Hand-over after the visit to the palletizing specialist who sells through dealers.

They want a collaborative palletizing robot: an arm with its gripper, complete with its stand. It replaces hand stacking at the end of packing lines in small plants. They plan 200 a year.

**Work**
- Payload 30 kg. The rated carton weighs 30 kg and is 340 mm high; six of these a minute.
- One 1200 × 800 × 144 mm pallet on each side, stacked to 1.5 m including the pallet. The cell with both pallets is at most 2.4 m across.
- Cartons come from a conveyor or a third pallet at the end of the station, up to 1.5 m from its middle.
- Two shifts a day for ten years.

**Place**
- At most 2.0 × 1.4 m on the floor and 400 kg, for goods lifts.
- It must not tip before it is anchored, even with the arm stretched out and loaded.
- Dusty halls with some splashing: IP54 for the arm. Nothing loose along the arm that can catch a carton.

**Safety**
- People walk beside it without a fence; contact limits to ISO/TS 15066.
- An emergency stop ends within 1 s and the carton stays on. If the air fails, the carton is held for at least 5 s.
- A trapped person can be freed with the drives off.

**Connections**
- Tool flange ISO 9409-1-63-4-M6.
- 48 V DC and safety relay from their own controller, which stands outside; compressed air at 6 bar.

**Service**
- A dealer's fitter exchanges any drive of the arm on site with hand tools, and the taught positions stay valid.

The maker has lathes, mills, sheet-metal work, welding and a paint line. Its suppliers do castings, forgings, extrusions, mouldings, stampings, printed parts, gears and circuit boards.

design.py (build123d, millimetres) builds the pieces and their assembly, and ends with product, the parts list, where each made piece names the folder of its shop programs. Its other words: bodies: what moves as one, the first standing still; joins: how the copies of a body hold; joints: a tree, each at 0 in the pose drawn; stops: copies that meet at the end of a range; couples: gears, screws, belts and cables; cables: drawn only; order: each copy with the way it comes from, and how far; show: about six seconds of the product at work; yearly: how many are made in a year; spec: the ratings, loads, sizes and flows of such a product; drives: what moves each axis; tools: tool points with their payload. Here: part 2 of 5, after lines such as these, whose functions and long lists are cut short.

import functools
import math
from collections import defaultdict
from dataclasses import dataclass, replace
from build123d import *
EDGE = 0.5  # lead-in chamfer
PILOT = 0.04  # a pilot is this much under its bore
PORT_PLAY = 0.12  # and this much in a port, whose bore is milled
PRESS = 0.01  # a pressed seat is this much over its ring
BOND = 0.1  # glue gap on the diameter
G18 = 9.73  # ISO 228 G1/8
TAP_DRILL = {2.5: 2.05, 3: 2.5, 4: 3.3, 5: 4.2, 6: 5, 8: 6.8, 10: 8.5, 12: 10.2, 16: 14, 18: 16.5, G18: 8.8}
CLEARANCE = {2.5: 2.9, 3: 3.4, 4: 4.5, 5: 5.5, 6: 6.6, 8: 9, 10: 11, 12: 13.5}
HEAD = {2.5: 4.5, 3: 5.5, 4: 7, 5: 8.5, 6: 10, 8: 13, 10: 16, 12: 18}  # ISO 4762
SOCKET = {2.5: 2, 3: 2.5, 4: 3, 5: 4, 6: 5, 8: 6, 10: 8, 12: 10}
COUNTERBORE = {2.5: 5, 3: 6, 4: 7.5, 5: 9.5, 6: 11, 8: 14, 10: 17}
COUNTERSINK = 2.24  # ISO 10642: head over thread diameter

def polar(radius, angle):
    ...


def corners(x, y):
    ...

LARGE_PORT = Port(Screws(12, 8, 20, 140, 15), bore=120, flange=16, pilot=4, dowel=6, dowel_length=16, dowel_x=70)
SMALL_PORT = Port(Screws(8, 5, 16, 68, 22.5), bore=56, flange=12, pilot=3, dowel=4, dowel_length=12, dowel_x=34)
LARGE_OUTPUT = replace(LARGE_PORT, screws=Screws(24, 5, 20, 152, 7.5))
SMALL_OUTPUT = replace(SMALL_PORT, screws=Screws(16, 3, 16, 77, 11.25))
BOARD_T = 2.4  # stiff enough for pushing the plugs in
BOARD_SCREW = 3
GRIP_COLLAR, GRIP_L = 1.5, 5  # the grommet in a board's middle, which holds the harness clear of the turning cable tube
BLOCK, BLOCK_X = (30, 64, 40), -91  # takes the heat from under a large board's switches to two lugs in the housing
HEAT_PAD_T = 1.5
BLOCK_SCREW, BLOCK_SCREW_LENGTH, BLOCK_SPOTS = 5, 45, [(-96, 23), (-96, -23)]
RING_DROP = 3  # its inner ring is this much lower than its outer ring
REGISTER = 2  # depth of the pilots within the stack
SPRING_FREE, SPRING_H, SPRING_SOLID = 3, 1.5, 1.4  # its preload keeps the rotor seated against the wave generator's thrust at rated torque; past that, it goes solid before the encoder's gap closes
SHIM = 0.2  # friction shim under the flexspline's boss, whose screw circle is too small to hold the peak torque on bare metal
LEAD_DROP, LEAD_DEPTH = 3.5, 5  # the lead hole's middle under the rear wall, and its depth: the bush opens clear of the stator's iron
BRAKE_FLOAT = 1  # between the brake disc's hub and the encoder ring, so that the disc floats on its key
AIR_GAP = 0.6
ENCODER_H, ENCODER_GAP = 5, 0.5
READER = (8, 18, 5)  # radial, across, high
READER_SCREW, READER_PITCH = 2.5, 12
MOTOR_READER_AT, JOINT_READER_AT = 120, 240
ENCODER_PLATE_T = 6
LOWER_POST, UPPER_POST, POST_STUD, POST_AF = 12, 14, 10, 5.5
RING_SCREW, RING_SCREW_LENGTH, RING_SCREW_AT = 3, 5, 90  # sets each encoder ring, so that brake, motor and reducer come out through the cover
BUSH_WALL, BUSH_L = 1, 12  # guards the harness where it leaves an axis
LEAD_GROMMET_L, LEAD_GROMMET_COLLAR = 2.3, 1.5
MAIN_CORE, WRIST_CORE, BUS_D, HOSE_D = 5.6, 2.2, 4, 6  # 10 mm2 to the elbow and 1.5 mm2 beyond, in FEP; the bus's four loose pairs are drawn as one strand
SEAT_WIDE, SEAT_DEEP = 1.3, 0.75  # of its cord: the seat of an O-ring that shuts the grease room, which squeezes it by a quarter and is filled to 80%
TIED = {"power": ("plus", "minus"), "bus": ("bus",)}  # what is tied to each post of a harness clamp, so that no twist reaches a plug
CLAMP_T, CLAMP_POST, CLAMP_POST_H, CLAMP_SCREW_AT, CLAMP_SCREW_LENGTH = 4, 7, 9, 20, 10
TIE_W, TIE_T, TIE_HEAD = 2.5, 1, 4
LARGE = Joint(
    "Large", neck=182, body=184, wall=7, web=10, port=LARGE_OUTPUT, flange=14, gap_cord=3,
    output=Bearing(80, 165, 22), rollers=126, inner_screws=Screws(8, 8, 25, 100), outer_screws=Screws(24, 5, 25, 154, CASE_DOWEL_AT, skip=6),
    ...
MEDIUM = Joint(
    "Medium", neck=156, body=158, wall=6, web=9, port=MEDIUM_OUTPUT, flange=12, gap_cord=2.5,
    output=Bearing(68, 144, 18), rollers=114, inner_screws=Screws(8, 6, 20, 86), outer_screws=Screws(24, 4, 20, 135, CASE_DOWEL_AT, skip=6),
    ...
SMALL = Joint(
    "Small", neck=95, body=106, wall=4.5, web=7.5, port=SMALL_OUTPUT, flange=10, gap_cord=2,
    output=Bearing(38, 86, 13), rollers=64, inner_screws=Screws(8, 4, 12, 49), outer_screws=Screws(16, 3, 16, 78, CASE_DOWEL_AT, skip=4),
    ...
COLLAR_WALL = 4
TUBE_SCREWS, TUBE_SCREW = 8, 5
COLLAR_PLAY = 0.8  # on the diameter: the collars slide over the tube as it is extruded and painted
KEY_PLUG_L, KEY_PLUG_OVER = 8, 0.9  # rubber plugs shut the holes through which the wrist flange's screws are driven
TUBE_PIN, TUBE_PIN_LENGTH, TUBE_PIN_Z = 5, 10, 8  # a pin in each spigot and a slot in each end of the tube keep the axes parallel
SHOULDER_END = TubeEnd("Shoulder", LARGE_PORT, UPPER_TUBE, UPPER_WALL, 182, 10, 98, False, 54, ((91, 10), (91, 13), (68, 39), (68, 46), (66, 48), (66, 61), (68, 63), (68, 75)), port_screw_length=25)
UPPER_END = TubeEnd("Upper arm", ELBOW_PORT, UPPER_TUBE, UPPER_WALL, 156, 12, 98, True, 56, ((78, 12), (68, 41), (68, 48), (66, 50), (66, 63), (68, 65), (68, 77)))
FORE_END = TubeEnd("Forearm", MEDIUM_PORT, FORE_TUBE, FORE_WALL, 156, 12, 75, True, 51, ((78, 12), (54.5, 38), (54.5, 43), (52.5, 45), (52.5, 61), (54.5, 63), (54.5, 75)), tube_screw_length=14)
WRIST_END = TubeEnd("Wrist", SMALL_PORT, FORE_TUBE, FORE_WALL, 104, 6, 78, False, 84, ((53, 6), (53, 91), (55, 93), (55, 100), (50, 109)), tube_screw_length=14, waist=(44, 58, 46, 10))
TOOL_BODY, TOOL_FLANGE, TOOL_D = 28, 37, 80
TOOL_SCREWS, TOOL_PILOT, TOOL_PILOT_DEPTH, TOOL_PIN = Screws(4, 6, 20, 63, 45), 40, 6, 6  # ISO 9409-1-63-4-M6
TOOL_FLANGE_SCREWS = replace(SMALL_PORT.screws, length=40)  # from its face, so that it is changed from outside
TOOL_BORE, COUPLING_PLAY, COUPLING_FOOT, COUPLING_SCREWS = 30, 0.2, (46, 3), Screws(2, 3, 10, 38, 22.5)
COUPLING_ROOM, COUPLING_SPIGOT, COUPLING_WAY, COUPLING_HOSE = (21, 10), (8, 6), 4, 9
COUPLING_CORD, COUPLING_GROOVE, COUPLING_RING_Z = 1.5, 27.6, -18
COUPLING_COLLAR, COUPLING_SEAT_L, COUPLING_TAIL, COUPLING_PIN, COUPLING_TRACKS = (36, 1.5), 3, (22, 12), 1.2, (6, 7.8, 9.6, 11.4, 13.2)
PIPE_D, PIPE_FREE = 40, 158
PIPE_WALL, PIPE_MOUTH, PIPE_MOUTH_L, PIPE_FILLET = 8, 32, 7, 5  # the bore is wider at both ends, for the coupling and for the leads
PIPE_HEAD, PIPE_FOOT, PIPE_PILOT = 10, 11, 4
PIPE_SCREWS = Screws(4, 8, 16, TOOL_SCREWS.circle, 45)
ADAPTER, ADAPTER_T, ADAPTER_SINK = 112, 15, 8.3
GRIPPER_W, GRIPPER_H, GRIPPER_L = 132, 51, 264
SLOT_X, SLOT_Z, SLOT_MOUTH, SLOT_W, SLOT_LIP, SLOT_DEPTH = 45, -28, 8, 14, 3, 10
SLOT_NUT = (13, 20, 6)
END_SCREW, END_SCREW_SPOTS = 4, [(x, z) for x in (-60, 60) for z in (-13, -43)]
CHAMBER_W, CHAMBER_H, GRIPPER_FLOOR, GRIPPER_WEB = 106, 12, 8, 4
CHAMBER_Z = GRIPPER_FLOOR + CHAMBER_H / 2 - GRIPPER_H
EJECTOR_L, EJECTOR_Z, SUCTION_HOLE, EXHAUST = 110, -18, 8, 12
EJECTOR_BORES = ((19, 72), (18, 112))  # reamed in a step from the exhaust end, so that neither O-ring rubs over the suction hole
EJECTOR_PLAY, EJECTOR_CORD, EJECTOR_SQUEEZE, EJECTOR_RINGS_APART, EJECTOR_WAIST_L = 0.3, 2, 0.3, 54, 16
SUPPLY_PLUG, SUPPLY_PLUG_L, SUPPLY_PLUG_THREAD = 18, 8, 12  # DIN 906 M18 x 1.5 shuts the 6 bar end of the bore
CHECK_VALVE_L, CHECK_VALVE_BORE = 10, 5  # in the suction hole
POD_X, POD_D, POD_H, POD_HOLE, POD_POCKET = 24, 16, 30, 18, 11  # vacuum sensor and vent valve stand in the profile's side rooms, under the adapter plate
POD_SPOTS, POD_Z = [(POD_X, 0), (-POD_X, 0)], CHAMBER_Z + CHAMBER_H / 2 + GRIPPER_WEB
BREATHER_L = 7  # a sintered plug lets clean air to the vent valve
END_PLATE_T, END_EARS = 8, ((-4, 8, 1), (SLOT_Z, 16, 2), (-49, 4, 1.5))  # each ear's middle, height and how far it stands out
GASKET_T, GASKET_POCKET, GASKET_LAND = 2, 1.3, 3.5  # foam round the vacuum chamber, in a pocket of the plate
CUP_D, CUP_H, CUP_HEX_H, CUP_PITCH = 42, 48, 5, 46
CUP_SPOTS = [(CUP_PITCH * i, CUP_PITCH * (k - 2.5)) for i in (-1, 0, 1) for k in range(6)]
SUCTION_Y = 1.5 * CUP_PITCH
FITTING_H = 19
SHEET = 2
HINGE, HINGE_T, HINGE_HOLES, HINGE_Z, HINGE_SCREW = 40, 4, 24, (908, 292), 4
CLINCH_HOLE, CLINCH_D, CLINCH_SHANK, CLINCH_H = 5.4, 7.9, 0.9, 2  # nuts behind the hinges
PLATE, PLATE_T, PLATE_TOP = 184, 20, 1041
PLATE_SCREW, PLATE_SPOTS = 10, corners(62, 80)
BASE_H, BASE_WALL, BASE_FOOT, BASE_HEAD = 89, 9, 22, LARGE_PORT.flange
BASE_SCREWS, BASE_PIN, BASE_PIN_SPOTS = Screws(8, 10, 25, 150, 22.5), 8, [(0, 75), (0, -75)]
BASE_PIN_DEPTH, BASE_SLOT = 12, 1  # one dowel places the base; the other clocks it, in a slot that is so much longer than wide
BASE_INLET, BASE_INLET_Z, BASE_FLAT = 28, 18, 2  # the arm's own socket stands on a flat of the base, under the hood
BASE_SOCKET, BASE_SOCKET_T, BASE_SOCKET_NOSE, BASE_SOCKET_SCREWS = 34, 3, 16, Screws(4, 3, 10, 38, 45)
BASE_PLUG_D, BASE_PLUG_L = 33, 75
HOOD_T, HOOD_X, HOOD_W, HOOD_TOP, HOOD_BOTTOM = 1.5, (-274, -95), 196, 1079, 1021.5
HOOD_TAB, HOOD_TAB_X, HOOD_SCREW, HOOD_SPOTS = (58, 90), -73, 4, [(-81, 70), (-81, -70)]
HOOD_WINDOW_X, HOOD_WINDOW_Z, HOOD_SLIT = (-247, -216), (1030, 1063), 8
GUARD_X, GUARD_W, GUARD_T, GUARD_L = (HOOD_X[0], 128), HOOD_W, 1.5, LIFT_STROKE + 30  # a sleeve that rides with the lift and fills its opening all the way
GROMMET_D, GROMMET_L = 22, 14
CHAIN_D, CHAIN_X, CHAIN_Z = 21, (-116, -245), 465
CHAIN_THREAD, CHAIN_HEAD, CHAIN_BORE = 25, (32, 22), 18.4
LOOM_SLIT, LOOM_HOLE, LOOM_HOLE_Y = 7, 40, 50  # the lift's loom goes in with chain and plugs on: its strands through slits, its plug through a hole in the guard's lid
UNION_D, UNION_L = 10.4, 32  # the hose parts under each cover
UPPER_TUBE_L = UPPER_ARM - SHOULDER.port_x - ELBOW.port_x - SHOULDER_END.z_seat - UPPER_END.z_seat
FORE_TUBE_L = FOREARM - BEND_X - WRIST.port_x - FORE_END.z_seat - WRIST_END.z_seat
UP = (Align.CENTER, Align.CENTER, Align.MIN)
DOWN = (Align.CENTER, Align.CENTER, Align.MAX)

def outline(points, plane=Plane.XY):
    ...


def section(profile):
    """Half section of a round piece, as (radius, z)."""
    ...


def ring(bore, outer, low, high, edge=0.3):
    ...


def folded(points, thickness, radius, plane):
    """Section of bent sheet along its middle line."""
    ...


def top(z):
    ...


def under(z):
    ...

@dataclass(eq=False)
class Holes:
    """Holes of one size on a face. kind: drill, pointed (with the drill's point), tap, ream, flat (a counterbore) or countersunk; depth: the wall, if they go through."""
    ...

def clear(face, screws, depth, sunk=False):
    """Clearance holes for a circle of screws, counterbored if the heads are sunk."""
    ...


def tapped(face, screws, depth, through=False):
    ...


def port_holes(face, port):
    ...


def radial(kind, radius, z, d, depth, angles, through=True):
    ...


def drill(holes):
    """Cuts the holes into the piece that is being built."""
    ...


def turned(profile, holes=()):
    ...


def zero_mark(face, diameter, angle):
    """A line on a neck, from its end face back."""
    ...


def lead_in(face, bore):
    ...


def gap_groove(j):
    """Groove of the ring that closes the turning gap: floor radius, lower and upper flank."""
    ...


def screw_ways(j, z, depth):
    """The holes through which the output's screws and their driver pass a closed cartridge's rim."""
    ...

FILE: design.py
def motor_case_profile(j):
    bore, lip, seat = (j.stator + BOND) / 2, j.bearing.mean / 2 + 0.5, (j.bearing.outer + 2 * PRESS) / 2
    z_foot, z_stop, z_lip = j.z_motor_case + j.motor_foot, j.z_stack + j.stack, j.z_rear + j.bearing.width + SPRING_H
    return [(lip, z_lip), (seat, z_lip), (seat, j.z_rear, EDGE), (bore - 1, j.z_rear), (bore - 1, z_stop), (bore, z_stop), (bore, j.z_motor_case, EDGE),
            (j.spline / 2, j.z_motor_case, EDGE), (j.spline / 2, z_foot, EDGE), (j.barrel / 2, z_foot), (j.barrel / 2, j.z_brake, EDGE), (lip, j.z_brake, EDGE)]


def motor_case_holes(j):
    return [*clear(top(j.z_motor_case + j.motor_foot), j.spline_screws, j.motor_foot), *tapped(top(j.z_brake), j.brake_screws, j.brake_screws.length - j.brake_height + 1),
            *radial("pointed", j.barrel / 2, j.z_leads, j.lead_hole, LEAD_DEPTH, [180], through=False)]


def rotor_shaft_profile(j):
    cam, seat, ring_seat = (j.cam_seat - 2 * PRESS) / 2, (j.bearing.bore + PRESS) / 2, (j.encoder_seat - PILOT) / 2
    shoulder, rotor, brake = j.bearing.bore / 2 + 1.5, (j.rotor_bore - BOND) / 2, (j.brake_seat - 2 * PRESS) / 2
    z_cam, z_front, z_rotor, z_top = j.z_front + REGISTER, j.z_front_bearing + j.bearing.width, j.z_stack - 1, j.z_motor_ring + ENCODER_H
    z_rotor_end, z_hub = j.z_stack + j.stack + 1, j.z_brake + 0.5
    groove = [(cam, j.z_groove), (j.clip.groove / 2, j.z_groove), (j.clip.groove / 2, j.z_spline), (cam, j.z_spline)]
    seal, z_seal = j.inner_seal.outer / 2, j.z_shaft + j.inner_seal.width
    return [(j.shaft_bore / 2, z_seal), (seal, z_seal), (seal, j.z_shaft, 0.3), (cam, j.z_shaft, EDGE), *groove, (cam, z_cam), (seat, z_cam, EDGE), (seat, z_front), (shoulder, z_front), (shoulder, z_front + 1.5),
            (rotor + 1, z_front + 1.5), (rotor + 1, z_rotor), (rotor, z_rotor), (rotor, z_rotor_end, EDGE), (shoulder, z_rotor_end), (shoulder, j.z_rear), (seat, j.z_rear),
            (seat, z_hub - seat + brake), (brake, z_hub), (brake, j.z_motor_ring, 0.3), (ring_seat, j.z_motor_ring), (ring_seat, z_top, EDGE), (j.shaft_bore / 2, z_top, 0.3)]


def keyseats(j):
    """Radius of the floor and height of each keyseat, on the shaft's +x side; DIN 6885."""
    return [(seat / 2 - 0.6 * j.key[0], z) for seat, z in ((j.cam_seat, j.z_cam_key), (j.brake_seat, j.z_brake_key))]


def rotor_shaft(j):
    with BuildPart() as shaft:
        revolve(section(rotor_shaft_profile(j)), Axis.Z)
        for floor, z in keyseats(j):
            with BuildSketch(Plane.YZ.offset(floor)):
                with Locations((0, z)):
                    SlotOverall(j.key[1], j.key[0], rotation=90)
            extrude(amount=j.key[0], mode=Mode.SUBTRACT)
    return shaft.part


def reader_spots(j, angle):
    x, y = polar(j.track, angle)
    return [(x + dx, y + dy) for dx, dy in (polar(side * READER_PITCH / 2, angle + 90) for side in (1, -1))]


def encoder_plate_profile(j):
    rim, seat, lip, z_seat = j.board.posts.circle / 2 + 5, (j.steady.outer - PRESS) / 2, j.steady.outer / 2 - 1, j.z_plate_top - j.steady.width
    return [(lip, j.z_plate, 0.3), (rim, j.z_plate, EDGE), (rim, j.z_plate_top, EDGE), (seat, j.z_plate_top, 0.3), (seat, z_seat), (lip, z_seat)]


def clamp_spots(j):
    return [polar(j.board.posts.circle / 2, side * CLAMP_SCREW_AT) for side in (1, -1)]


def encoder_plate_holes(j):
    face = top(j.z_plate_top)
    readers = Holes("tap", face, reader_spots(j, MOTOR_READER_AT) + reader_spots(j, JOINT_READER_AT), READER_SCREW, ENCODER_PLATE_T)
    return [*clear(face, j.board.posts, ENCODER_PLATE_T), readers] + [Holes("tap", face, clamp_spots(j), BOARD_SCREW, ENCODER_PLATE_T)] * (j is not MEDIUM)


def clamp_post(j, kind):
    """Where the post stands that those strands lie against, and the way from them to it."""
    first, last = (Vector(j.board.descents[TIED[kind][k]]) for k in (0, -1))
    inward = Vector(-1, 0) if len(TIED[kind]) > 1 else -first.normalized()
    reach = (j.strands[TIED[kind][0]] + CLAMP_POST) / 2 + 0.05
    return (first + last) / 2 + inward * math.sqrt(reach**2 - ((first - last).length / 2) ** 2), inward


def harness_clamp(j):
    """It lies on the encoder plate, z = 0, and reaches out to the strands that come up from the port."""
    screws, posts = [Vector(xy) for xy in clamp_spots(j)], [clamp_post(j, kind)[0] for kind in TIED]
    with BuildPart() as clamp:
        with BuildSketch():
            for screw, post in ((screws[0], posts[0]), (screws[1], posts[0]), (screws[0], posts[1])):
                SlotCenterPoint((screw + post) / 2, post, CLAMP_POST)
        extrude(amount=CLAMP_T)
        with Locations(*posts):
            Cylinder(CLAMP_POST / 2, CLAMP_POST_H, align=UP)
        drill([Holes("drill", top(CLAMP_T), clamp_spots(j), CLEARANCE[BOARD_SCREW], CLAMP_T)])
    return clamp.part


def cable_tie(j, kind):
    post, inward = clamp_post(j, kind)

    def bundle(over):
        with BuildSketch() as held:
            for centre, d in [(post, CLAMP_POST), *[(j.board.descents[strand], j.strands[strand] + 0.1) for strand in TIED[kind]]]:
                with Locations(centre):
                    Circle(d / 2 + over)
            make_hull()
        return held.sketch

    with BuildPart() as tie:
        extrude(bundle(TIE_T), amount=TIE_W, dir=(0, 0, 1))
        with Locations(Plane(post + inward * (CLAMP_POST + TIE_T + TIE_HEAD) / 2, x_dir=inward)):
            Box(TIE_HEAD, TIE_HEAD, TIE_HEAD, align=UP)
        extrude(bundle(0), amount=TIE_W, dir=(0, 0, 1), mode=Mode.SUBTRACT)
    return tie.part


def drive_board(b):
    with BuildPart() as board:
        with BuildSketch():
            with Locations((-b.bulge / 2, 0)):
                SlotCenterToCenter(b.bulge, 2 * b.radius) if b.bulge else Circle(b.radius)
            split(bisect_by=Plane.YZ.offset(b.flat), keep=Keep.BOTTOM)  # the way down to the port
            Circle(b.hole / 2, mode=Mode.SUBTRACT)
            with Locations(*b.posts.spots):
                Circle(BOARD_SCREW / 2 + 0.1, mode=Mode.SUBTRACT)
            for use, (x, y, angle) in b.sockets.items():
                if (c := b.connector(use)).pin_hole:
                    with Locations(Location((x, y), angle)), GridLocations(c.pitch, 0, c.poles, 1):
                        Circle(c.pin_hole / 2, mode=Mode.SUBTRACT)
        extrude(amount=BOARD_T)
    return board.part


def block_holes():
    face, spots = top(BLOCK[2]), [(x - BLOCK_X, y) for x, y in BLOCK_SPOTS]
    return [Holes("drill", face, spots, CLEARANCE[BLOCK_SCREW], BLOCK[2]), Holes("flat", face, spots, COUNTERBORE[BLOCK_SCREW], BLOCK_SCREW + 0.5, False)]


def make_heat_block():
    with BuildPart() as block:
        Box(*BLOCK, align=UP)
        drill(block_holes())
    return block.part


def make_heat_pad():
    with BuildPart() as pad:
        Box(*BLOCK[:2], HEAT_PAD_T, align=UP)
        with Locations(*block_holes()[0].spots):
            Hole(COUNTERBORE[BLOCK_SCREW] / 2)
    return pad.part


def keyed(long, wide, z):
    """A connector's section, with two corners cut so that it goes in one way only."""
    with BuildSketch(top(z)) as sketch:
        Rectangle(long, wide)
        chamfer(sketch.vertices().group_by(Axis.X)[0], wide / 4)
    return sketch.sketch


def socket(c):
    long, wide, high = c.size
    with BuildPart() as shell:
        extrude(keyed(long, wide, 0), amount=high)
        extrude(keyed(long - 1.2, wide - 1.2, 2), amount=high, mode=Mode.SUBTRACT)
    return shell.part


def plug(c):
    long, wide, high = c.size
    with BuildPart() as body:
        extrude(keyed(long - 1.2, wide - 1.2, 2), amount=high - 2)
        extrude(keyed(long, wide, high), amount=c.mated - high)
    return body.part


def harness_grommet(j, hole, collar, long):
    """It grips the strands that run through that joint's axis. Its collar lies on z = 0."""
    with BuildPart() as grommet:
        Cylinder(hole / 2 + 2, collar, align=UP)
        Cylinder(hole / 2 + 0.2, long, align=DOWN)  # over its hole, which closes it on the strands
        for strand, d in j.strands.items():
            with Locations(j.board.lanes[strand]):
                Cylinder(d / 2 + 0.05, 2 * long, mode=Mode.SUBTRACT)
    return grommet.part


def make_inlet_grommet():
    return harness_grommet(LARGE, GROMMET_D, 2, GROMMET_L)


def board_grommet(j):
    return harness_grommet(j, j.board.hole, GRIP_COLLAR, GRIP_L)


def lead_grommet(hole):
    """Its collar lies on z = 0."""
    bore, shank, collar = 0.35 * hole, hole / 2 + 0.15, hole / 2 + LEAD_GROMMET_COLLAR
    return turned([(bore, -LEAD_GROMMET_L), (shank, -LEAD_GROMMET_L, 0.3), (shank, 0), (collar, 0), (collar, LEAD_GROMMET_COLLAR, 0.5), (bore, LEAD_GROMMET_COLLAR, 0.3)])


def harness_bush(j):
    bore, outer, low = j.tube_bore / 2, j.tube_bore / 2 + BUSH_WALL, -j.port.pilot
    return turned([(bore, low - BUSH_WALL, 0.8), (outer + 3, low - BUSH_WALL), (outer + 3, low), (outer, low), (outer, low + BUSH_L - BUSH_WALL, 0.3), (bore, low + BUSH_L - BUSH_WALL, 0.3)])


def make_hose_union():
    bore, r = HOSE_D / 2 + 0.05, UNION_D / 2
    half = [(r - 1, 5), (r, 6), (r, UNION_L / 2 - 3), (r - 1.2, UNION_L / 2 - 3), (r - 1.2, UNION_L / 2 - 1), (r - 0.3, UNION_L / 2 - 1), (r - 0.3, UNION_L / 2), (bore, UNION_L / 2)]
    return turned([(x, -z) for x, z in half[::-1]] + half)


# ---------------------------------------------------------------- the bought units of a joint


def output_bearing_inner(j):
    r, low, high = j.rollers / 2, j.z_bearing, j.z_gear_case - RING_DROP
    middle, roller = (low + high) / 2, j.output.width / 5
    seat, (wide, deep) = j.grease_rings["flange"] / 2, j.grease_seat
    profile = [(j.output.bore / 2, low, 0.6), (seat, low), (seat, low + deep), (seat + wide, low + deep), (seat + wide, low),
               (r - 1, low, 0.3), (r - 1, middle - roller), (r + roller - 1, middle), (r - 1, middle + roller), (r - 1, high, 0.3), (j.output.bore / 2, high, 0.6)]
    return turned(profile, clear(top(high), j.inner_screws, high - low, sunk=True))  # the crossed rollers are drawn as a ridge


def output_bearing_outer(j):
    r, low, high = j.rollers / 2, j.z_bearing, j.z_gear_case
    middle, roller = (low + high - RING_DROP) / 2, j.output.width / 5 - 0.95
    outer, seat, (wide, deep) = (j.output.outer - PILOT) / 2, j.grease_rings["case"] / 2, j.grease_seat
    profile = [(r, low, 0.3), (outer, low, 0.6), (outer, high, 0.6), (seat + wide, high), (seat + wide, high - deep), (seat, high - deep), (seat, high),
               (r, high, 0.6), (r, middle + roller), (r + roller, middle), (r, middle - roller)]
    return turned(profile, [*tapped(top(high), j.outer_screws, j.output.width, through=True), *tapped(top(high), j.case_screws, j.case_screws.length), screw_ways(j, high, j.output.width)])


def circular_spline(j):
    teeth, pilot, rim = j.pitch / 2 + 0.1, j.spline_pilot / 2, j.spline / 2  # the fine teeth are drawn as smooth faces
    low, high, long = j.z_spline, j.z_front, REGISTER + j.grease_seat[1]
    profile = [(teeth, low - long, 0.3), (pilot, low - long, 0.3), (pilot, low), (rim, low, EDGE), (rim, high, EDGE), (pilot, high), (pilot, high + long, 0.3), (teeth, high + long, 0.3)]
    return turned(profile, clear(top(high), j.spline_screws, j.spline_width))


def flexspline(j):
    r, wall, bore, boss = j.pitch / 2, j.pitch / 80, j.tube / 2 + 0.5, j.boss / 2
    z_floor, z_face = j.z_hub + 1, j.z_boss + j.boss_height
    profile = [(bore, j.z_boss), (boss, j.z_boss, 0.6), (boss, z_floor), (r - wall / 2, z_floor, 3 * wall), (r - wall / 2, j.z_spline - 1), (r, j.z_spline), (r, j.z_front, 0.3),
               (r - 1.5 * wall, j.z_front), (r - 1.5 * wall, z_floor + wall, 2.4 * wall), (boss, z_floor + wall), (boss, z_face), (bore, z_face)]
    return turned(profile, clear(top(z_face), j.boss_screws, j.boss_height))


def friction_shim(j):
    return turned([(j.tube / 2 + 0.5, j.z_shim), (j.boss / 2 - 0.2, j.z_shim), (j.boss / 2 - 0.2, j.z_boss), (j.tube / 2 + 0.5, j.z_boss)], clear(top(j.z_boss), j.boss_screws, SHIM))


def keyway(j, seat, low, high):
    with Locations((seat / 2, 0, low)):
        Box(j.key[0] - 0.4, j.key[0], high - low, align=UP, mode=Mode.SUBTRACT)


def wave_generator(j):
    rim, bore, ball = j.pitch / 2 - 1.5 * j.pitch / 80 - 0.15, j.cam_seat / 2, j.pitch / 14
    race, low, high = rim - 0.8 * ball, j.z_spline, j.z_front
    with BuildPart() as cam:  # the ellipse of a few tenths isn't drawn
        revolve(section([(bore, low, 0.3), (rim, low, EDGE), (rim, high, 0.3), (race + ball / 2, high), (race + ball / 2, high - ball), (race - ball / 2, high - ball), (race - ball / 2, high),
                         (bore + 4, high), (bore + 4, high + REGISTER), (bore, high + REGISTER, 0.6)]), Axis.Z)
        with Locations((0, 0, high - 0.6 * ball)), PolarLocations(race, 23):
            Cylinder(0.45 * ball, ball)  # the balls of its thin bearing
        keyway(j, j.cam_seat, low, high + REGISTER)
    return cam.part


def circlip(c):
    """Takes the wave generator's thrust. It lies sprung into its groove, with the gap at -y."""
    inner, across = c.groove / 2, (c.gap + c.lug_wide) / 2
    down = math.sqrt((inner + c.lug - c.hole) ** 2 - across**2)
    with BuildPart() as ring:
        with BuildSketch() as flat:
            with Locations((0, 0.2 * c.wide)):
                Circle(inner + 0.8 * c.wide)
            with Locations((-across, -0.6 * inner), (across, -0.6 * inner)):
                Rectangle(c.lug_wide, inner + c.lug, align=(Align.CENTER, Align.MAX))
            Circle(inner + c.lug, mode=Mode.INTERSECT)
            Circle(inner, mode=Mode.SUBTRACT)
            Rectangle(c.gap, inner + 2 * c.lug, align=(Align.CENTER, Align.MAX), mode=Mode.SUBTRACT)
            fillet(flat.vertices(), 0.15 * c.wide)
            with Locations((-across, -down), (across, -down)):
                Circle(c.hole / 2, mode=Mode.SUBTRACT)  # for the pliers
        extrude(amount=c.thick)
    return ring.part


def stator(j):
    inner, low, high = j.stator_bore / 2, j.z_stack, j.z_stack + j.stack
    with BuildPart() as stack:
        revolve(section(ring(j.stator_bore, j.stator, low, high, EDGE)), Axis.Z)
        with Locations((0, 0, low)), PolarLocations(inner, j.slots):
            Box(2, 1.2, j.stack, align=UP, mode=Mode.SUBTRACT)  # slot mouths
    return stack.part


def windings(j):
    outer, inner = j.stator / 2 - 2, j.stator_bore / 2 + 1
    with BuildPart() as coils:
        for z in (j.z_stack - j.winding, j.z_stack + j.stack):
            with Locations((0, 0, z)), PolarLocations((outer + inner) / 2 - 0.1, j.slots):
                Box(outer - inner - 0.4, 5.2 * inner / j.slots, j.winding, align=UP)
    return coils.part


def rotor(j):
    outer = j.stator_bore / 2 - AIR_GAP
    with BuildPart() as magnets:
        revolve(section(ring(j.rotor_bore, 2 * outer, j.z_stack - 1, j.z_stack + j.stack + 1, EDGE)), Axis.Z)
        with Locations((0, 0, j.z_stack - 1)), PolarLocations(outer, j.slots + 2):
            Box(3, 0.8, j.stack + 2, align=UP, mode=Mode.SUBTRACT)  # between the magnets
    return magnets.part


def ball_bearing_inner(b):
    rim = (b.outer - b.bore) / 8
    r, balls = b.bore / 2 + rim, b.outer / 2 - 0.7 * rim
    return turned([(b.bore / 2, 0, 0.5), (r, 0), (r, 0.25 * b.width), (balls - 0.4 * rim, 0.25 * b.width), (balls, b.width / 2), (balls - 0.4 * rim, 0.75 * b.width), (r, 0.75 * b.width), (r, b.width), (b.bore / 2, b.width, 0.5)])


def ball_bearing_outer(b):
    rim = (b.outer - b.bore) / 8
    r, race = b.outer / 2 - rim, b.outer / 2 - 0.7 * rim + 0.05
    return turned([(r, 0), (b.outer / 2, 0, 0.5), (b.outer / 2, b.width, 0.5), (r, b.width), (r, 0.7 * b.width), (race, b.width / 2), (r, 0.3 * b.width)])


def shaft_seal(s):
    lip, outer = s.bore / 2 + 0.02, s.outer / 2
    return turned([(lip, 0.3 * s.width), (lip + 1, 0), (lip + 1.6, 0), (lip + 1.6, s.width - 1), (outer - 1, s.width - 1), (outer - 1, 0), (outer, 0), (outer, s.width, 0.5), (lip + 0.6, s.width)])


def inner_seal(s):
    """Sits in the rotor shaft's mouth and runs on the cable tube, with its lip toward the grease."""
    lip, outer, wall = s.bore / 2 - 0.25, s.outer / 2 + 0.15, (s.outer - s.bore) / 7  # drawn free: the lip 0.5 under the tube, the case 0.3 over the bore (ISO 6194)
    return turned([(lip, 0), (lip + wall, 0), (lip + wall, s.width - 1), (outer - wall, s.width - 1), (outer - wall, 0), (outer, 0), (outer, s.width, 0.3), (lip + wall, s.width), (lip, s.width / 2)])


def wave_spring(b):
    return turned(ring(b.mean + 1.5, b.outer - 1, 0, SPRING_H, 0.1))  # drawn as the room that its waves fill


def brake_body(j):
    hub, rim, slot, low = j.brake_seat / 2 + 4, j.brake / 2, min(j.brake_screws.circle, j.board.posts.circle + 10) / 2 - j.brake_screws.m / 2 - 1, j.z_brake
    profile = [(hub, low), (rim, low, EDGE), (rim, low + 2.5), (rim - 1, low + 2.5), (rim - 1, low + 5.5), (rim, low + 5.5), (rim, j.z_post, EDGE), (hub, j.z_post),
               (hub, low + 4.6), (slot, low + 4.6), (slot, low + 2), (hub, low + 2)]  # friction plate, room for the disc, armature and coil
    with BuildPart() as body:
        revolve(section(profile), Axis.Z)
        drill([*clear(top(j.z_post), j.brake_screws, j.brake_height), Holes("drill", top(j.z_post), j.board.posts.spots, BOARD_SCREW, POST_STUD + 0.2, False)])
    return body.part


def brake_disc(j):
    bore, hub, low, high = j.brake_seat / 2, j.brake_seat / 2 + 3.5, j.z_brake, j.z_motor_ring - BRAKE_FLOAT
    rim = min(j.brake_screws.circle, j.board.posts.circle + 10) / 2 - j.brake_screws.m / 2 - 1.5
    with BuildPart() as disc:
        revolve(section([(bore, low + 0.5, 0.5), (hub, low + 0.5), (hub, low + 2.1), (rim, low + 2.1), (rim, low + 4.5), (hub, low + 4.5), (hub, high), (bore, high)]), Axis.Z)
        keyway(j, j.brake_seat, low, high)
    return disc.part

def ring_screw_hole(j, radius, z):
    return radial("tap", j.encoder / 2, z, RING_SCREW, j.encoder / 2 - radius, [RING_SCREW_AT])


def motor_encoder_ring(j):
    return turned(ring(j.encoder_seat, j.encoder, j.z_motor_ring, j.z_motor_ring + ENCODER_H, EDGE), ring_screw_hole(j, *j.ring_seats[0]))


def joint_encoder_ring(j):
    bore, hub, z_disc = (j.steady.bore + PILOT) / 2, j.steady.bore / 2 + 1.2, j.z_tube_top - ENCODER_H
    profile = [(bore, j.z_plate_top, 0.2), (hub, j.z_plate_top, 0.4), (hub, z_disc), (j.encoder / 2, z_disc), (j.encoder / 2, j.z_tube_top, EDGE), (bore, j.z_tube_top)]
    return turned(profile, ring_screw_hole(j, *j.ring_seats[1]))


def make_encoder_reader():
    spots = [(0, side * READER_PITCH / 2) for side in (1, -1)]
    with BuildPart() as reader:
        Box(*READER, align=UP)
        drill([Holes("drill", top(READER[2]), spots, CLEARANCE[READER_SCREW], READER[2]), Holes("flat", top(READER[2]), spots, COUNTERBORE[READER_SCREW], 3, False)])
    return reader.part


def o_ring(bore, cord):
    with BuildPart() as seal:
        Torus((bore + cord) / 2, cord / 2)
    return seal.part


def gap_ring(j):
    return o_ring(2 * gap_groove(j)[0], j.gap_cord)


def grease_ring(j, where):
    return o_ring(j.grease_rings[where], j.grease_cord)


# ---------------------------------------------------------------- fasteners


def hexagon(flats, z=0):
    with BuildSketch(top(z)) as sketch:
        RegularPolygon(flats / 2, 6, major_radius=False)
    return sketch.sketch


def cap_screw(m, length):
    with BuildPart() as screw:
        revolve(section([(0, -length), (m / 2, -length, min(0.12 * m, 0.6)), (m / 2, 0), (HEAD[m] / 2, 0), (HEAD[m] / 2, m, m / 10), (0, m)]), Axis.Z)
        extrude(hexagon(SOCKET[m], m), amount=-0.55 * m, mode=Mode.SUBTRACT)
    return screw.part


def countersunk_screw(m, length):
    head = COUNTERSINK * m / 2
    with BuildPart() as screw:
        revolve(section([(0, -length), (m / 2, -length, m / 10), (m / 2, m / 2 - head), (head, 0), (0, 0)]), Axis.Z)
        extrude(hexagon(SOCKET[m - 1]), amount=-0.44 * m, mode=Mode.SUBTRACT)
    return screw.part


def button_screw(m, length):
    with BuildPart() as screw:
        revolve(section([(0, -length), (m / 2, -length, 0.12 * m), (m / 2, 0), (0.95 * m, 0), (0.95 * m, 0.1 * m), (0.75 * m, 0.38 * m), (0.4 * m, 0.55 * m), (0, 0.55 * m)]), Axis.Z)
        extrude(hexagon(SOCKET[m - 1], 0.55 * m), amount=-0.33 * m, mode=Mode.SUBTRACT)
    return screw.part


def set_screw(m, length):
    with BuildPart() as screw:
        revolve(section([(0, -length), (m / 2, -length, 0.12 * m), (m / 2, 0), (0, 0)]), Axis.Z)
        extrude(hexagon(m / 2), amount=-0.65 * m, mode=Mode.SUBTRACT)
    return screw.part


def make_clinch_nut():
    bore, shank, body = HINGE_SCREW / 2, CLINCH_HOLE / 2, CLINCH_D / 2
    return turned([(bore, -CLINCH_SHANK), (shank, -CLINCH_SHANK), (shank, 0), (body, 0), (body, CLINCH_H), (bore, CLINCH_H)])


def dowel(d, length):
    return turned([(0, 0), (d / 2, 0, d / 10), (d / 2, length, d / 10), (0, length)])


def nut(thread, flats, high):
    with BuildPart() as piece:
        extrude(hexagon(flats), amount=high)
        Hole(thread / 2)
    return piece.part


def standoff(high):
    with BuildPart() as post:
        extrude(hexagon(POST_AF), amount=high)
        Cylinder(BOARD_SCREW / 2, POST_STUD, align=DOWN)
        with Locations((0, 0, high)):
            Hole(BOARD_SCREW / 2, 6)
    return post.part


def parallel_key(side, length):
    with BuildPart() as key:
        with BuildSketch(Plane.YZ):
            SlotOverall(length, side, rotation=90)
        extrude(amount=side)
    return key.part


# ---------------------------------------------------------------- base, tubes and collars

EIGHT_WAYS = [k * 360 / TUBE_SCREWS for k in range(TUBE_SCREWS)]


def base_profile():
    bore, outer = LARGE_PORT.bore / 2, LARGE.neck / 2
    return [(bore, 0, EDGE), (outer, 0, EDGE), (outer, BASE_H, EDGE), (bore, BASE_H, EDGE), (bore, BASE_H - BASE_HEAD), (outer - BASE_WALL, BASE_H - BASE_HEAD), (outer - BASE_WALL, BASE_FOOT), (bore, BASE_FOOT)]


INLET_FACE = Plane((0, BASE_FLAT - LARGE.neck / 2, BASE_INLET_Z), x_dir=(0, 0, 1), z_dir=(0, -1, 0))
INLET_DEPTH = (LARGE.neck - LARGE_PORT.bore) / 2 + 1
BASE_HOLE_AT, BASE_SLOT_AT = ((y, x) for x, y in BASE_PIN_SPOTS)


def base_holes():
    return [*port_holes(top(BASE_H), LARGE_OUTPUT), *tapped(under(0), BASE_SCREWS, BASE_FOOT, through=True), Holes("ream", under(0), [BASE_HOLE_AT], BASE_PIN, BASE_PIN_DEPTH, False),
            *tapped(INLET_FACE, BASE_SOCKET_SCREWS, BASE_WALL)]


def make_base():
    with BuildPart() as base:
        revolve(section(base_profile()), Axis.Z)
        with Locations(INLET_FACE):
            Box(2 * BASE_INLET_Z, 2 * BASE_SOCKET, BASE_FLAT + 1, align=UP, mode=Mode.SUBTRACT)
            Cylinder(BASE_INLET / 2, INLET_DEPTH, align=DOWN, mode=Mode.SUBTRACT)
        lead_in(INLET_FACE, BASE_INLET)
        drill(base_holes())
        for over, deep, taper in ((0, BASE_PIN_DEPTH, 0), (2 * EDGE, EDGE, 45)):  # the slot and its lead-in
            with BuildSketch():
                with Locations(BASE_SLOT_AT):
                    SlotCenterToCenter(BASE_SLOT, BASE_PIN + PILOT + over)
            extrude(amount=deep, taper=taper, mode=Mode.SUBTRACT)
    return base.part


def make_base_socket():
    """Its flange lies on z = 0; its back grips the strands."""
    r, nose = BASE_INLET / 2 - 0.1, BASE_SOCKET_T + BASE_SOCKET_NOSE
    with BuildPart() as shell:
        with BuildSketch():
            RectangleRounded(BASE_SOCKET, BASE_SOCKET, 3)
        extrude(amount=BASE_SOCKET_T)
        revolve(section([(0, BASE_FLAT - BASE_WALL), (r, BASE_FLAT - BASE_WALL, EDGE), (r, nose, EDGE), (0, nose)]), Axis.Z)
        extrude(keyed(1.2 * r, 1.2 * r, nose), amount=-BASE_SOCKET_NOSE / 2, mode=Mode.SUBTRACT)
        drill(clear(top(BASE_SOCKET_T), BASE_SOCKET_SCREWS, BASE_SOCKET_T))
    return shell.part


def make_base_plug():
    """In its socket's frame: locking ring, body and gland."""
    r, ring_r, nose = BASE_INLET / 2 - 0.1, BASE_PLUG_D / 2, BASE_SOCKET_T + BASE_SOCKET_NOSE
    mouth = BASE_SOCKET_T + BASE_SOCKET_SCREWS.m + 1
    with BuildPart() as body:
        revolve(section([(0, nose), (r, nose), (r, mouth, EDGE), (ring_r, mouth, EDGE), (ring_r, nose + 10, 1), (r + 1, nose + 10), (r + 1, BASE_PLUG_L - 12, 1),
                         (r - 1, BASE_PLUG_L - 12), (r - 1, BASE_PLUG_L, 2), (0, BASE_PLUG_L)]), Axis.Z)
        extrude(keyed(1.2 * r, 1.2 * r, nose), amount=-BASE_SOCKET_NOSE / 2)
    return body.part


def tube_flange_profile(e):
    pilot, spigot, bore = (e.port.bore - PORT_PLAY) / 2, (e.bored - BOND) / 2, e.spigot_bore / 2
    mouth = e.waist[0] / 2 if e.waist else bore
    inside = [(bore, e.z_seat), (mouth, e.z_seat, EDGE)] if e.waist else []
    waist = []
    if e.waist:
        neck, z_wall = e.waist[1] / 2, e.flange + e.waist[2]
        waist = [(neck, e.flange), (neck, z_wall), (e.tube / 2, z_wall), (e.tube / 2, e.z_seat)]
    return [(mouth, -e.port.pilot, 1), (pilot, -e.port.pilot, EDGE), (pilot, 0), (e.flange_d / 2, 0, EDGE), (e.flange_d / 2, e.flange, EDGE), *waist,
            (spigot, e.z_seat), (spigot, e.z_end, 1), (bore, e.z_end, 1), *inside]


def tube_flange_holes(e):
    spigot, wall = e.bored / 2, (e.bored - e.spigot_bore) / 2
    face = top(e.flange) if e.sunk else under(0)
    for_the_key = [Holes("drill", top(e.z_seat), e.port.screws.spots, HEAD[e.port.screws.m] + 0.5, e.waist[3])] if e.waist else []
    return [*clear(face, e.port.screws, e.flange, e.sunk), Holes("ream", face, [e.port.dowel_spot], e.port.dowel, e.flange), *for_the_key,
            *radial("tap", spigot, e.screws_z, TUBE_SCREW, wall, EIGHT_WAYS), *radial("ream", spigot, e.z_seat + TUBE_PIN_Z, TUBE_PIN, wall, [0])]


def make_key_hole_plug():
    r = (HEAD[WRIST_END.port.screws.m] + 0.5 + KEY_PLUG_OVER) / 2
    return turned([(0, -KEY_PLUG_L), (r, -KEY_PLUG_L, 1), (r, 0), (r / 2, 0), (r / 2, 2 - KEY_PLUG_L), (0, 2 - KEY_PLUG_L)])


def collar_profile(e):
    bore, (foot, z_foot), (rim, z_end) = (e.tube + COLLAR_PLAY) / 2, e.collar[0], e.collar[-1]
    z_cone = next(z for r, z in e.collar if r < foot)
    cone = [(bore, z_cone + 3), (foot - COLLAR_WALL - 1, z_foot + 2), (foot - COLLAR_WALL - 1, z_foot)] if foot > e.neck else [(bore, z_foot, EDGE)]
    return [(foot, z_foot), *e.collar[1:-1], (rim, z_end, EDGE), (bore, z_end, EDGE), *cone]


def collar_holes(e):
    return radial("countersunk", e.neck, e.screws_z, CLEARANCE[TUBE_SCREW], e.neck - e.tube / 2, EIGHT_WAYS)


def link_tube_holes(first, last, length):
    heights = (first.screws_z - first.z_seat, length - last.screws_z + last.z_seat)
    return [holes for z in heights for holes in radial("drill", first.tube / 2, z, CLEARANCE[TUBE_SCREW], first.tube_wall, EIGHT_WAYS)]


def bored_depth(e):
    return e.z_end - e.z_seat + 2


def link_tube(first, last, length):
    with BuildPart() as tube:
        Cylinder(first.tube / 2, length, align=UP)
        Hole(first.tube / 2 - first.tube_wall)
        for e, face in ((first, under(0)), (last, top(length))):
            with Locations(face):
                Cylinder(e.bored / 2, bored_depth(e), align=DOWN, mode=Mode.SUBTRACT)
            lead_in(face, e.bored)
        with BuildSketch(Plane.YZ):
            with Locations((0, 0), (0, length)):
                SlotCenterToCenter(2 * (TUBE_PIN_Z + 1), TUBE_PIN + PILOT, rotation=90)
        extrude(amount=first.tube, mode=Mode.SUBTRACT)
        drill(link_tube_holes(first, last, length))
    return tube.part


def make_upper_arm_tube():
    return link_tube(SHOULDER_END, UPPER_END, UPPER_TUBE_L)


def make_forearm_tube():
    return link_tube(FORE_END, WRIST_END, FORE_TUBE_L)


# ---------------------------------------------------------------- tool flange, pipe and gripper


def tool_flange_profile():
    bore, recess, pilot, z_recess = TOOL_BORE / 2, TOOL_PILOT / 2, SMALL_PORT.bore / 2, TOOL_PILOT_DEPTH - TOOL_FLANGE
    return [(bore, z_recess, EDGE), (recess, z_recess), (recess, -TOOL_FLANGE, EDGE), (TOOL_D / 2, -TOOL_FLANGE, EDGE), (TOOL_D / 2, -TOOL_BODY), (SMALL.neck / 2, -TOOL_BODY, 1),
            (SMALL.neck / 2, 0, EDGE), (pilot, 0, EDGE), (pilot, -SMALL_PORT.flange), (bore, -SMALL_PORT.flange, 1)]


def tool_flange_holes():
    face = under(-TOOL_FLANGE)
    _, pin = port_holes(top(0), SMALL_OUTPUT)
    return [*clear(face, TOOL_FLANGE_SCREWS, TOOL_FLANGE, sunk=True), pin, *tapped(face, TOOL_SCREWS, 12), Holes("ream", face, [(TOOL_SCREWS.circle / 2, 0)], TOOL_PIN, 10, False)]


def make_tool_flange():
    with BuildPart() as flange:
        revolve(section(tool_flange_profile()), Axis.Z)
        drill(tool_flange_holes())
        zero_mark(top(0), SMALL.neck, 180)
    return flange.part


def make_flange_coupling():
    """The arm's half, in the last joint's frame: it hangs under the output flange, and the tool flange slides over its O-ring."""
    back, face, r = -SMALL.port.pilot, TOOL_PILOT_DEPTH - TOOL_FLANGE, (TOOL_BORE - COUPLING_PLAY) / 2
    (foot, foot_t), (room, room_h), (spigot, spigot_h) = COUPLING_FOOT, COUPLING_ROOM, COUPLING_SPIGOT
    floor, hose, port = back - room_h, HOSE_D / 2 + 0.05, spigot / 2 + 0.05
    low, high = (COUPLING_RING_Z + side * SEAT_WIDE * COUPLING_CORD / 2 for side in (-1, 1))
    profile = [(port, face, EDGE), (r, face, 1), (r, low), (COUPLING_GROOVE / 2, low), (COUPLING_GROOVE / 2, high), (r, high), (r, back - foot_t), (foot / 2, back - foot_t, EDGE),
               (foot / 2, back), (room / 2, back), (room / 2, floor), (hose, floor), (hose, floor - COUPLING_HOSE), (COUPLING_WAY / 2, floor - COUPLING_HOSE),
               (COUPLING_WAY / 2, face + spigot_h), (port, face + spigot_h)]
    return turned(profile, clear(under(back - foot_t), COUPLING_SCREWS, foot_t))


def make_pipe_coupling():
    """The gripper's half. Its collar lies on z = 0, the end of the pipe's upper pilot."""
    (collar, collar_t), (spigot, spigot_h), (tail, tail_l) = COUPLING_COLLAR, COUPLING_SPIGOT, COUPLING_TAIL
    seat, hose = (PIPE_MOUTH + BOND) / 2, HOSE_D / 2 + 0.05
    with BuildPart() as half:
        revolve(section([(hose, -tail_l), (tail / 2, -tail_l, EDGE), (tail / 2, -COUPLING_SEAT_L), (seat, -COUPLING_SEAT_L, EDGE), (seat, 0), (collar / 2, 0), (collar / 2, collar_t, EDGE),
                         (spigot / 2, collar_t), (spigot / 2, collar_t + spigot_h, 1), (COUPLING_WAY / 2, collar_t + spigot_h), (COUPLING_WAY / 2, COUPLING_HOSE - tail_l), (hose, COUPLING_HOSE - tail_l)]), Axis.Z)
        with Locations(*[polar(r, k * 360 / len(COUPLING_TRACKS)) for k, r in enumerate(COUPLING_TRACKS)]):
            Cylinder(COUPLING_PIN / 2, TOOL_PILOT_DEPTH - PIPE_PILOT, align=UP)
    return half.part


def pipe_profile():
    """z = 0 is the foot's face; the head's face is at the top. Each has a pilot."""
    bore, mouth, pilot, r, rim = PIPE_D / 2 - PIPE_WALL, (PIPE_MOUTH + PILOT) / 2, (TOOL_PILOT - PILOT) / 2, PIPE_D / 2, TOOL_D / 2
    z_head, z_face = PIPE_FOOT + PIPE_FREE, PIPE_FOOT + PIPE_FREE + PIPE_HEAD
    low, high = -PIPE_PILOT, z_face + PIPE_PILOT
    return [(mouth, low, EDGE), (pilot, low, EDGE), (pilot, 0), (rim, 0, EDGE), (rim, PIPE_FOOT, 1), (r, PIPE_FOOT), (r, z_head), (rim, z_head, 1), (rim, z_face, EDGE), (pilot, z_face),
            (pilot, high, EDGE), (mouth, high, EDGE), (mouth, high - PIPE_MOUTH_L), (bore, high - PIPE_MOUTH_L, EDGE), (bore, low + PIPE_MOUTH_L, EDGE), (mouth, low + PIPE_MOUTH_L)]


def pipe_holes():
    """All are drilled from the ends, since no drill fits between the flanges; so the head's screws aren't sunk."""
    face = top(PIPE_FOOT + PIPE_FREE + PIPE_HEAD)
    return [*tapped(under(0), PIPE_SCREWS, PIPE_FOOT, through=True), *clear(face, TOOL_SCREWS, PIPE_HEAD), Holes("ream", face, [(TOOL_SCREWS.circle / 2, 0)], TOOL_PIN, PIPE_HEAD)]


def make_pipe():
    with BuildPart() as pipe:
        revolve(section(pipe_profile()), Axis.Z)
        fillet([e for e in pipe.edges().filter_by(GeomType.CIRCLE) if abs(e.radius - PIPE_D / 2) < 0.01], PIPE_FILLET)  # where it meets its flanges
        drill(pipe_holes())
    return pipe.part


def adapter_holes():
    slots = corners(SLOT_X, SLOT_X)
    return [*clear(under(0), PIPE_SCREWS, ADAPTER_T, sunk=True), Holes("drill", top(ADAPTER_T), slots, CLEARANCE[6], ADAPTER_T), Holes("flat", top(ADAPTER_T), slots, COUNTERBORE[6], ADAPTER_SINK, False)]


def pod_pockets():
    return [Holes("flat", under(0), [(y, x) for x, y in POD_SPOTS], POD_HOLE, POD_POCKET, False)]


def make_adapter_plate():
    with BuildPart() as plate:
        Box(ADAPTER, ADAPTER, ADAPTER_T, align=UP)
        fillet(plate.edges().filter_by(Axis.Z), 3)
        Hole(TOOL_PILOT / 2)
        lead_in(top(ADAPTER_T), TOOL_PILOT)
        drill(adapter_holes() + pod_pockets())
    return plate.part


def gripper_section():
    """The extrusion across, its top on y = 0: vacuum chamber below, ejector bore above, four T-slots and four screw ports."""
    inner, step = EJECTOR_BORES[0][0] / 2 + GRIPPER_WEB, SLOT_X - SLOT_W / 2 - GRIPPER_WEB
    void = [(inner, POD_Z), (CHAMBER_W / 2 - 1, POD_Z), (CHAMBER_W / 2 - 1, -SLOT_DEPTH - GRIPPER_WEB), (step, -SLOT_DEPTH - GRIPPER_WEB), (step, -GRIPPER_WEB), (inner, -GRIPPER_WEB)]
    with BuildSketch() as profile:
        RectangleRounded(GRIPPER_W, GRIPPER_H, 2, align=(Align.CENTER, Align.MAX))
        with Locations((0, CHAMBER_Z)):
            RectangleRounded(CHAMBER_W, CHAMBER_H, 2, mode=Mode.SUBTRACT)
        with Locations((0, EJECTOR_Z)):
            Circle(TAP_DRILL[SUPPLY_PLUG] / 2, mode=Mode.SUBTRACT)
        with Locations(*END_SCREW_SPOTS):
            Circle(TAP_DRILL[END_SCREW] / 2, mode=Mode.SUBTRACT)
        for side in (1, -1):
            Polygon(*[(side * x, y) for x, y in void][::side], align=None, mode=Mode.SUBTRACT)
            with Locations(Location((side * SLOT_X, 0)), Location((side * GRIPPER_W / 2, SLOT_Z), -side * 90)):
                Rectangle(SLOT_MOUTH, 2 * SLOT_DEPTH, mode=Mode.SUBTRACT)
                with Locations((0, -SLOT_LIP)):
                    Rectangle(SLOT_W, SLOT_DEPTH - SLOT_LIP, align=(Align.CENTER, Align.MAX), mode=Mode.SUBTRACT)
    return profile.sketch


SUPPLY_END, EXHAUST_END = (Plane((0, side * GRIPPER_L / 2, 0), x_dir=(-side, 0, 0), z_dir=(0, side, 0)) for side in (1, -1))
AT_EXHAUST = EXHAUST_END.shift_origin((0, -GRIPPER_L / 2, EJECTOR_Z))
AT_SUCTION = under(CHAMBER_Z + CHAMBER_H / 2).shift_origin((0, -SUCTION_Y, CHAMBER_Z + CHAMBER_H / 2))


def gripper_holes():
    """Those in the outer walls, those in the web over the chamber, and those in the ends."""
    (wide, step), (narrow, floor) = EJECTOR_BORES
    walls = [Holes("tap", under(-GRIPPER_H), CUP_SPOTS, G18, GRIPPER_FLOOR), Holes("tap", top(0), [(0, 0)], G18, -EJECTOR_Z - TAP_DRILL[SUPPLY_PLUG] / 2 + 1),
             Holes("drill", top(0), POD_SPOTS, POD_HOLE, GRIPPER_WEB)]
    web = [Holes("ream", AT_SUCTION, [(0, 0)], SUCTION_HOLE, GRIPPER_WEB + 2), Holes("tap", top(POD_Z), POD_SPOTS, G18, GRIPPER_WEB)]
    ends = [*[Holes("tap", face, END_SCREW_SPOTS, END_SCREW, 14, False) for face in (SUPPLY_END, EXHAUST_END)],
            Holes("tap", SUPPLY_END, [(0, EJECTOR_Z)], SUPPLY_PLUG, SUPPLY_PLUG_THREAD, False), Holes("ream", AT_EXHAUST, [(0, 0)], wide, step, False),
            Holes("ream", AT_EXHAUST.offset(-step), [(0, 0)], narrow, floor - step, False)]
    return walls, web, ends


def make_gripper_body():
    (wide, step), (narrow, _) = EJECTOR_BORES
    with BuildPart() as body:
        extrude(Plane.XZ * gripper_section(), amount=GRIPPER_L / 2, both=True)
        for holes in gripper_holes():
            drill(holes)
        lead_in(AT_EXHAUST, wide)  # for the O-rings
        with Locations(AT_EXHAUST.offset(-step)):  # the drill's point leads into the narrower step
            Cone(narrow / 2 - 1, wide / 2 - 0.1, 0.8, align=DOWN, mode=Mode.SUBTRACT)
    return body.part


def gasket_outline(play=0):
    with BuildSketch() as sketch:
        with Locations((0, CHAMBER_Z)):
            RectangleRounded(CHAMBER_W + 2 * GASKET_LAND - play, CHAMBER_H + 2 * GASKET_LAND - play, 2 + GASKET_LAND - play / 2)
    return sketch.sketch


def gasket_section():
    with BuildSketch() as frame_:
        add(gasket_outline(0.2))
        with Locations((0, CHAMBER_Z)):
            RectangleRounded(CHAMBER_W, CHAMBER_H, 2, mode=Mode.SUBTRACT)
    return frame_.sketch


def make_gripper_gasket():
    with BuildPart() as gasket:
        extrude(gasket_section(), amount=GASKET_T)
    return gasket.part


def end_plate_outline():
    with BuildSketch() as plate:
        RectangleRounded(GRIPPER_W, GRIPPER_H, 2, align=(Align.CENTER, Align.MAX))
        for z, high, out in END_EARS:  # the middle pair closes the side slots
            with Locations((0, z)):
                RectangleRounded(GRIPPER_W + 2 * out, high, out - 0.3)
        with Locations((SLOT_X, 0), (-SLOT_X, 0)):
            RectangleRounded(SLOT_W, 2 * SLOT_LIP + 1, 1, mode=Mode.SUBTRACT)
    return plate.sketch


def end_plate_holes(exhaust):
    face = top(END_PLATE_T)
    holes = [Holes("drill", face, END_SCREW_SPOTS, CLEARANCE[END_SCREW], END_PLATE_T), Holes("flat", face, END_SCREW_SPOTS, COUNTERBORE[END_SCREW], END_SCREW + 0.5, False)]
    return holes + [Holes("drill", face, [(0, EJECTOR_Z)], EXHAUST, END_PLATE_T), Holes("tap", face, [(-POD_X, EJECTOR_Z)], G18, END_PLATE_T)] * exhaust


def end_plate(exhaust):
    with BuildPart() as plate:
        extrude(end_plate_outline(), amount=END_PLATE_T)
        extrude(gasket_outline(), amount=GASKET_POCKET, mode=Mode.SUBTRACT)
        drill(end_plate_holes(exhaust))
    return plate.part


def make_end_plate():
    return end_plate(False)


def make_exhaust_plate():
    return end_plate(True)


EJECTOR_WAIST = GRIPPER_L / 2 - SUCTION_Y
EJECTOR_GROOVES = [(d - 2 * (EJECTOR_CORD - EJECTOR_SQUEEZE), EJECTOR_WAIST + side * EJECTOR_RINGS_APART / 2) for (d, _), side in zip(EJECTOR_BORES, (-1, 1))]  # floor and height


def make_ejector():
    """z = 0 is the exhaust end, which the air presses on the plate; the nozzle is at the top, and the stages suck through the waist."""
    rear, front = ((d - EJECTOR_PLAY) / 2 for d, _ in EJECTOR_BORES)
    low, high = EJECTOR_WAIST - EJECTOR_WAIST_L / 2, EJECTOR_WAIST + EJECTOR_WAIST_L / 2
    with BuildPart() as cartridge:
        revolve(section([(EXHAUST / 2 - 1, 0), (rear, 0, EDGE), (rear, low), (rear - 2, low), (rear - 2, high), (front, high), (front, EJECTOR_L, 1),
                         (3, EJECTOR_L), (1, EJECTOR_L - 12), (2.5, EJECTOR_WAIST)]), Axis.Z)
        for floor, z in EJECTOR_GROOVES:
            revolve(section(ring(floor, 2 * rear + 1, z - 0.65 * EJECTOR_CORD, z + 0.65 * EJECTOR_CORD, 0.1)), Axis.Z, mode=Mode.SUBTRACT)
        with Locations((0, 0, EJECTOR_WAIST)):
            Cylinder(3, 2 * rear, rotation=(90, 0, 0), mode=Mode.SUBTRACT)
    return cartridge.part


def ejector_ring(floor, z):
    with BuildPart() as seal:
        with Locations((0, 0, z)):
            Torus((floor + EJECTOR_CORD) / 2, EJECTOR_CORD / 2)
    return seal.part


def make_supply_plug():
    with BuildPart() as plug_:
        revolve(section([(0, -SUPPLY_PLUG_L), (SUPPLY_PLUG / 2, -SUPPLY_PLUG_L, 0.8), (SUPPLY_PLUG / 2, 0, 0.8), (0, 0)]), Axis.Z)
        extrude(hexagon(8), amount=-4, mode=Mode.SUBTRACT)
    return plug_.part


def make_breather():
    with BuildPart() as plug_:
        revolve(section([(0, -BREATHER_L), (G18 / 2, -BREATHER_L, EDGE), (G18 / 2, 0, EDGE), (0, 0)]), Axis.Z)
        extrude(hexagon(5), amount=2 - BREATHER_L, mode=Mode.SUBTRACT)
    return plug_.part


def make_check_valve():
    """z = 0 is the web's face toward the chamber. It is drawn open, without its poppet."""
    inside = GRIPPER_WEB - 1
    return turned(ring(CHECK_VALVE_BORE, SUCTION_HOLE + 4 * PRESS, -inside, CHECK_VALVE_L - inside))


def pod():
    """Body of the vacuum sensor and of the vent valve, with a G1/8 stud below and a hexagon on top."""
    with BuildPart() as body:
        revolve(section([(0, -5), (G18 / 2, -5, EDGE), (G18 / 2, 0), (POD_D / 2, 0), (POD_D / 2, POD_H - 4, 0.3), (0, POD_H - 4)]), Axis.Z)
        extrude(hexagon(13, POD_H - 4), amount=4)
        with Locations(under(-5)):
            Hole(1.5, 10)
    return body.part


def make_cup_fitting():
    with BuildPart() as fitting:
        extrude(hexagon(22), amount=-CUP_HEX_H)
        revolve(section([(0, -CUP_HEX_H - 8), (5, -CUP_HEX_H - 8), (5, 0), (G18 / 2, 0), (G18 / 2, 7, EDGE), (0, 7)]), Axis.Z)
        Hole(0.5)  # restrictor, so that open cups don't spoil the vacuum
    return fitting.part


def make_bellows_cup():
    r, neck = CUP_D / 2, -CUP_HEX_H
    outside = [(12, neck), (12, neck - 3), (r - 1, neck - 4), (r, neck - 6), (r, neck - 22), (r - 8, neck - 29), (r - 1, neck - 33), (r - 1, neck - 34), (r - 7, neck - 38), (r, -CUP_H)]
    return turned([(5, neck), *outside, *[(x - 2.5, z) for x, z in outside[:3:-1]], (r - 2.5, neck - 8), (5, neck - 8)])


def make_air_fitting():
    with BuildPart() as fitting:
        extrude(hexagon(13), amount=5)
        revolve(section([(0, -6), (G18 / 2, -6, EDGE), (G18 / 2, 0), (5.9, 0), (5.9, FITTING_H, 1), (0, FITTING_H)]), Axis.Z)
        Hole(2)
        with Locations((0, 0, FITTING_H)):
            Hole(3.05, 15)
    return fitting.part


def make_slot_nut():
    with BuildPart() as piece:
        Box(*SLOT_NUT, align=DOWN)
        chamfer(piece.edges().filter_by(Axis.Y).group_by(Axis.Z)[0], 2)
        Hole(3)
    return piece.part


# ---------------------------------------------------------------- mounting plate, hood and guard


def mounting_plate_holes():
    return [*clear(under(0), BASE_SCREWS, PLATE_T, sunk=True), Holes("drill", top(PLATE_T), PLATE_SPOTS, CLEARANCE[PLATE_SCREW], PLATE_T),
            Holes("flat", top(PLATE_T), PLATE_SPOTS, COUNTERBORE[PLATE_SCREW], PLATE_SCREW + 0.5, False),
            Holes("ream", top(PLATE_T), BASE_PIN_SPOTS, BASE_PIN, 12, False), Holes("tap", top(PLATE_T), HOOD_SPOTS, HOOD_SCREW, 9, False)]


def make_mounting_plate():
    with BuildPart() as plate:
        Box(PLATE, PLATE, PLATE_T, align=UP)
        fillet(plate.edges().filter_by(Axis.Z), 3)
        drill(mounting_plate_holes())
    return plate.part

def make_hood():
    """In the station's frame: a lid with three skirts, and two legs whose feet lie on the mounting plate."""
    (left, right), half, corner = HOOD_X, HOOD_T / 2, 2 * HOOD_T
    lid = HOOD_TOP - half
    with BuildPart() as hood:
        across = [(half - HOOD_W / 2, HOOD_BOTTOM), (half - HOOD_W / 2, lid), (HOOD_W / 2 - half, lid), (HOOD_W / 2 - half, HOOD_BOTTOM)]
        extrude(folded(across, HOOD_T, HOOD_T, Plane.YZ.offset(left + corner)), amount=right - left - 2 * corner, dir=(1, 0, 0))
        extrude(folded([(left + half, HOOD_BOTTOM), (left + half, lid), (left + 2 * corner, lid)], HOOD_T, HOOD_T, Plane.XZ), amount=HOOD_W / 2 - corner, both=True)
        leg = [(right - 2 * corner, lid), (right - half, lid), (right - half, PLATE_TOP + half), (HOOD_TAB_X, PLATE_TOP + half)]
        for y in (HOOD_TAB[0], -HOOD_TAB[1]):
            extrude(folded(leg, HOOD_T, HOOD_T, Plane.XZ.offset(-y)), amount=HOOD_TAB[1] - HOOD_TAB[0], dir=(0, 1, 0))
        (x0, x1), (z0, z1) = HOOD_WINDOW_X, HOOD_WINDOW_Z  # a window, with a slit through which a hose is laid in
        window = [(x0, z0), (x1 - HOOD_SLIT, z0), (x1 - HOOD_SLIT, HOOD_BOTTOM), (x1, HOOD_BOTTOM), (x1, z1), (x0, z1)]
        extrude(outline(window, Plane.XZ.offset(HOOD_W / 2)), amount=corner, both=True, mode=Mode.SUBTRACT)
        drill([Holes("drill", top(PLATE_TOP + HOOD_T), HOOD_SPOTS, CLEARANCE[HOOD_SCREW], HOOD_T)])
    return hood.part


def make_guard_wall():
    """A side and an end of the sleeve, about its middle, with its upper edge on z = 0."""
    x, y = (GUARD_X[1] - GUARD_X[0] - GUARD_T) / 2, (GUARD_W - GUARD_T) / 2
    with BuildPart() as wall:
        extrude(folded([(GUARD_T / 2 - x, -y), (x, -y), (x, GUARD_W / 2)], GUARD_T, GUARD_T, Plane.XY), amount=GUARD_L, dir=(0, 0, -1))
    return wall.part


def guard_lid_outline():
    with BuildSketch() as lid:
        with Locations((sum(GUARD_X) / 2, 0)):
            RectangleRounded(GUARD_X[1] - GUARD_X[0], GUARD_W, 2 * GUARD_T)
        with Locations(*PLATE_SPOTS):
            Circle(CLEARANCE[PLATE_SCREW] / 2, mode=Mode.SUBTRACT)
        with Locations((CHAIN_X[1], 0)):
            Circle(CHAIN_THREAD / 2 + 0.25, mode=Mode.SUBTRACT)
            Rectangle(LOOM_SLIT, LOOM_HOLE_Y, align=(Align.CENTER, Align.MIN), mode=Mode.SUBTRACT)
        with Locations((CHAIN_X[1], LOOM_HOLE_Y)):
            Circle(LOOM_HOLE / 2, mode=Mode.SUBTRACT)
    return lid.sketch


def make_guard_lid():
    with BuildPart() as lid:
        extrude(guard_lid_outline(), amount=SHEET)
    return lid.part
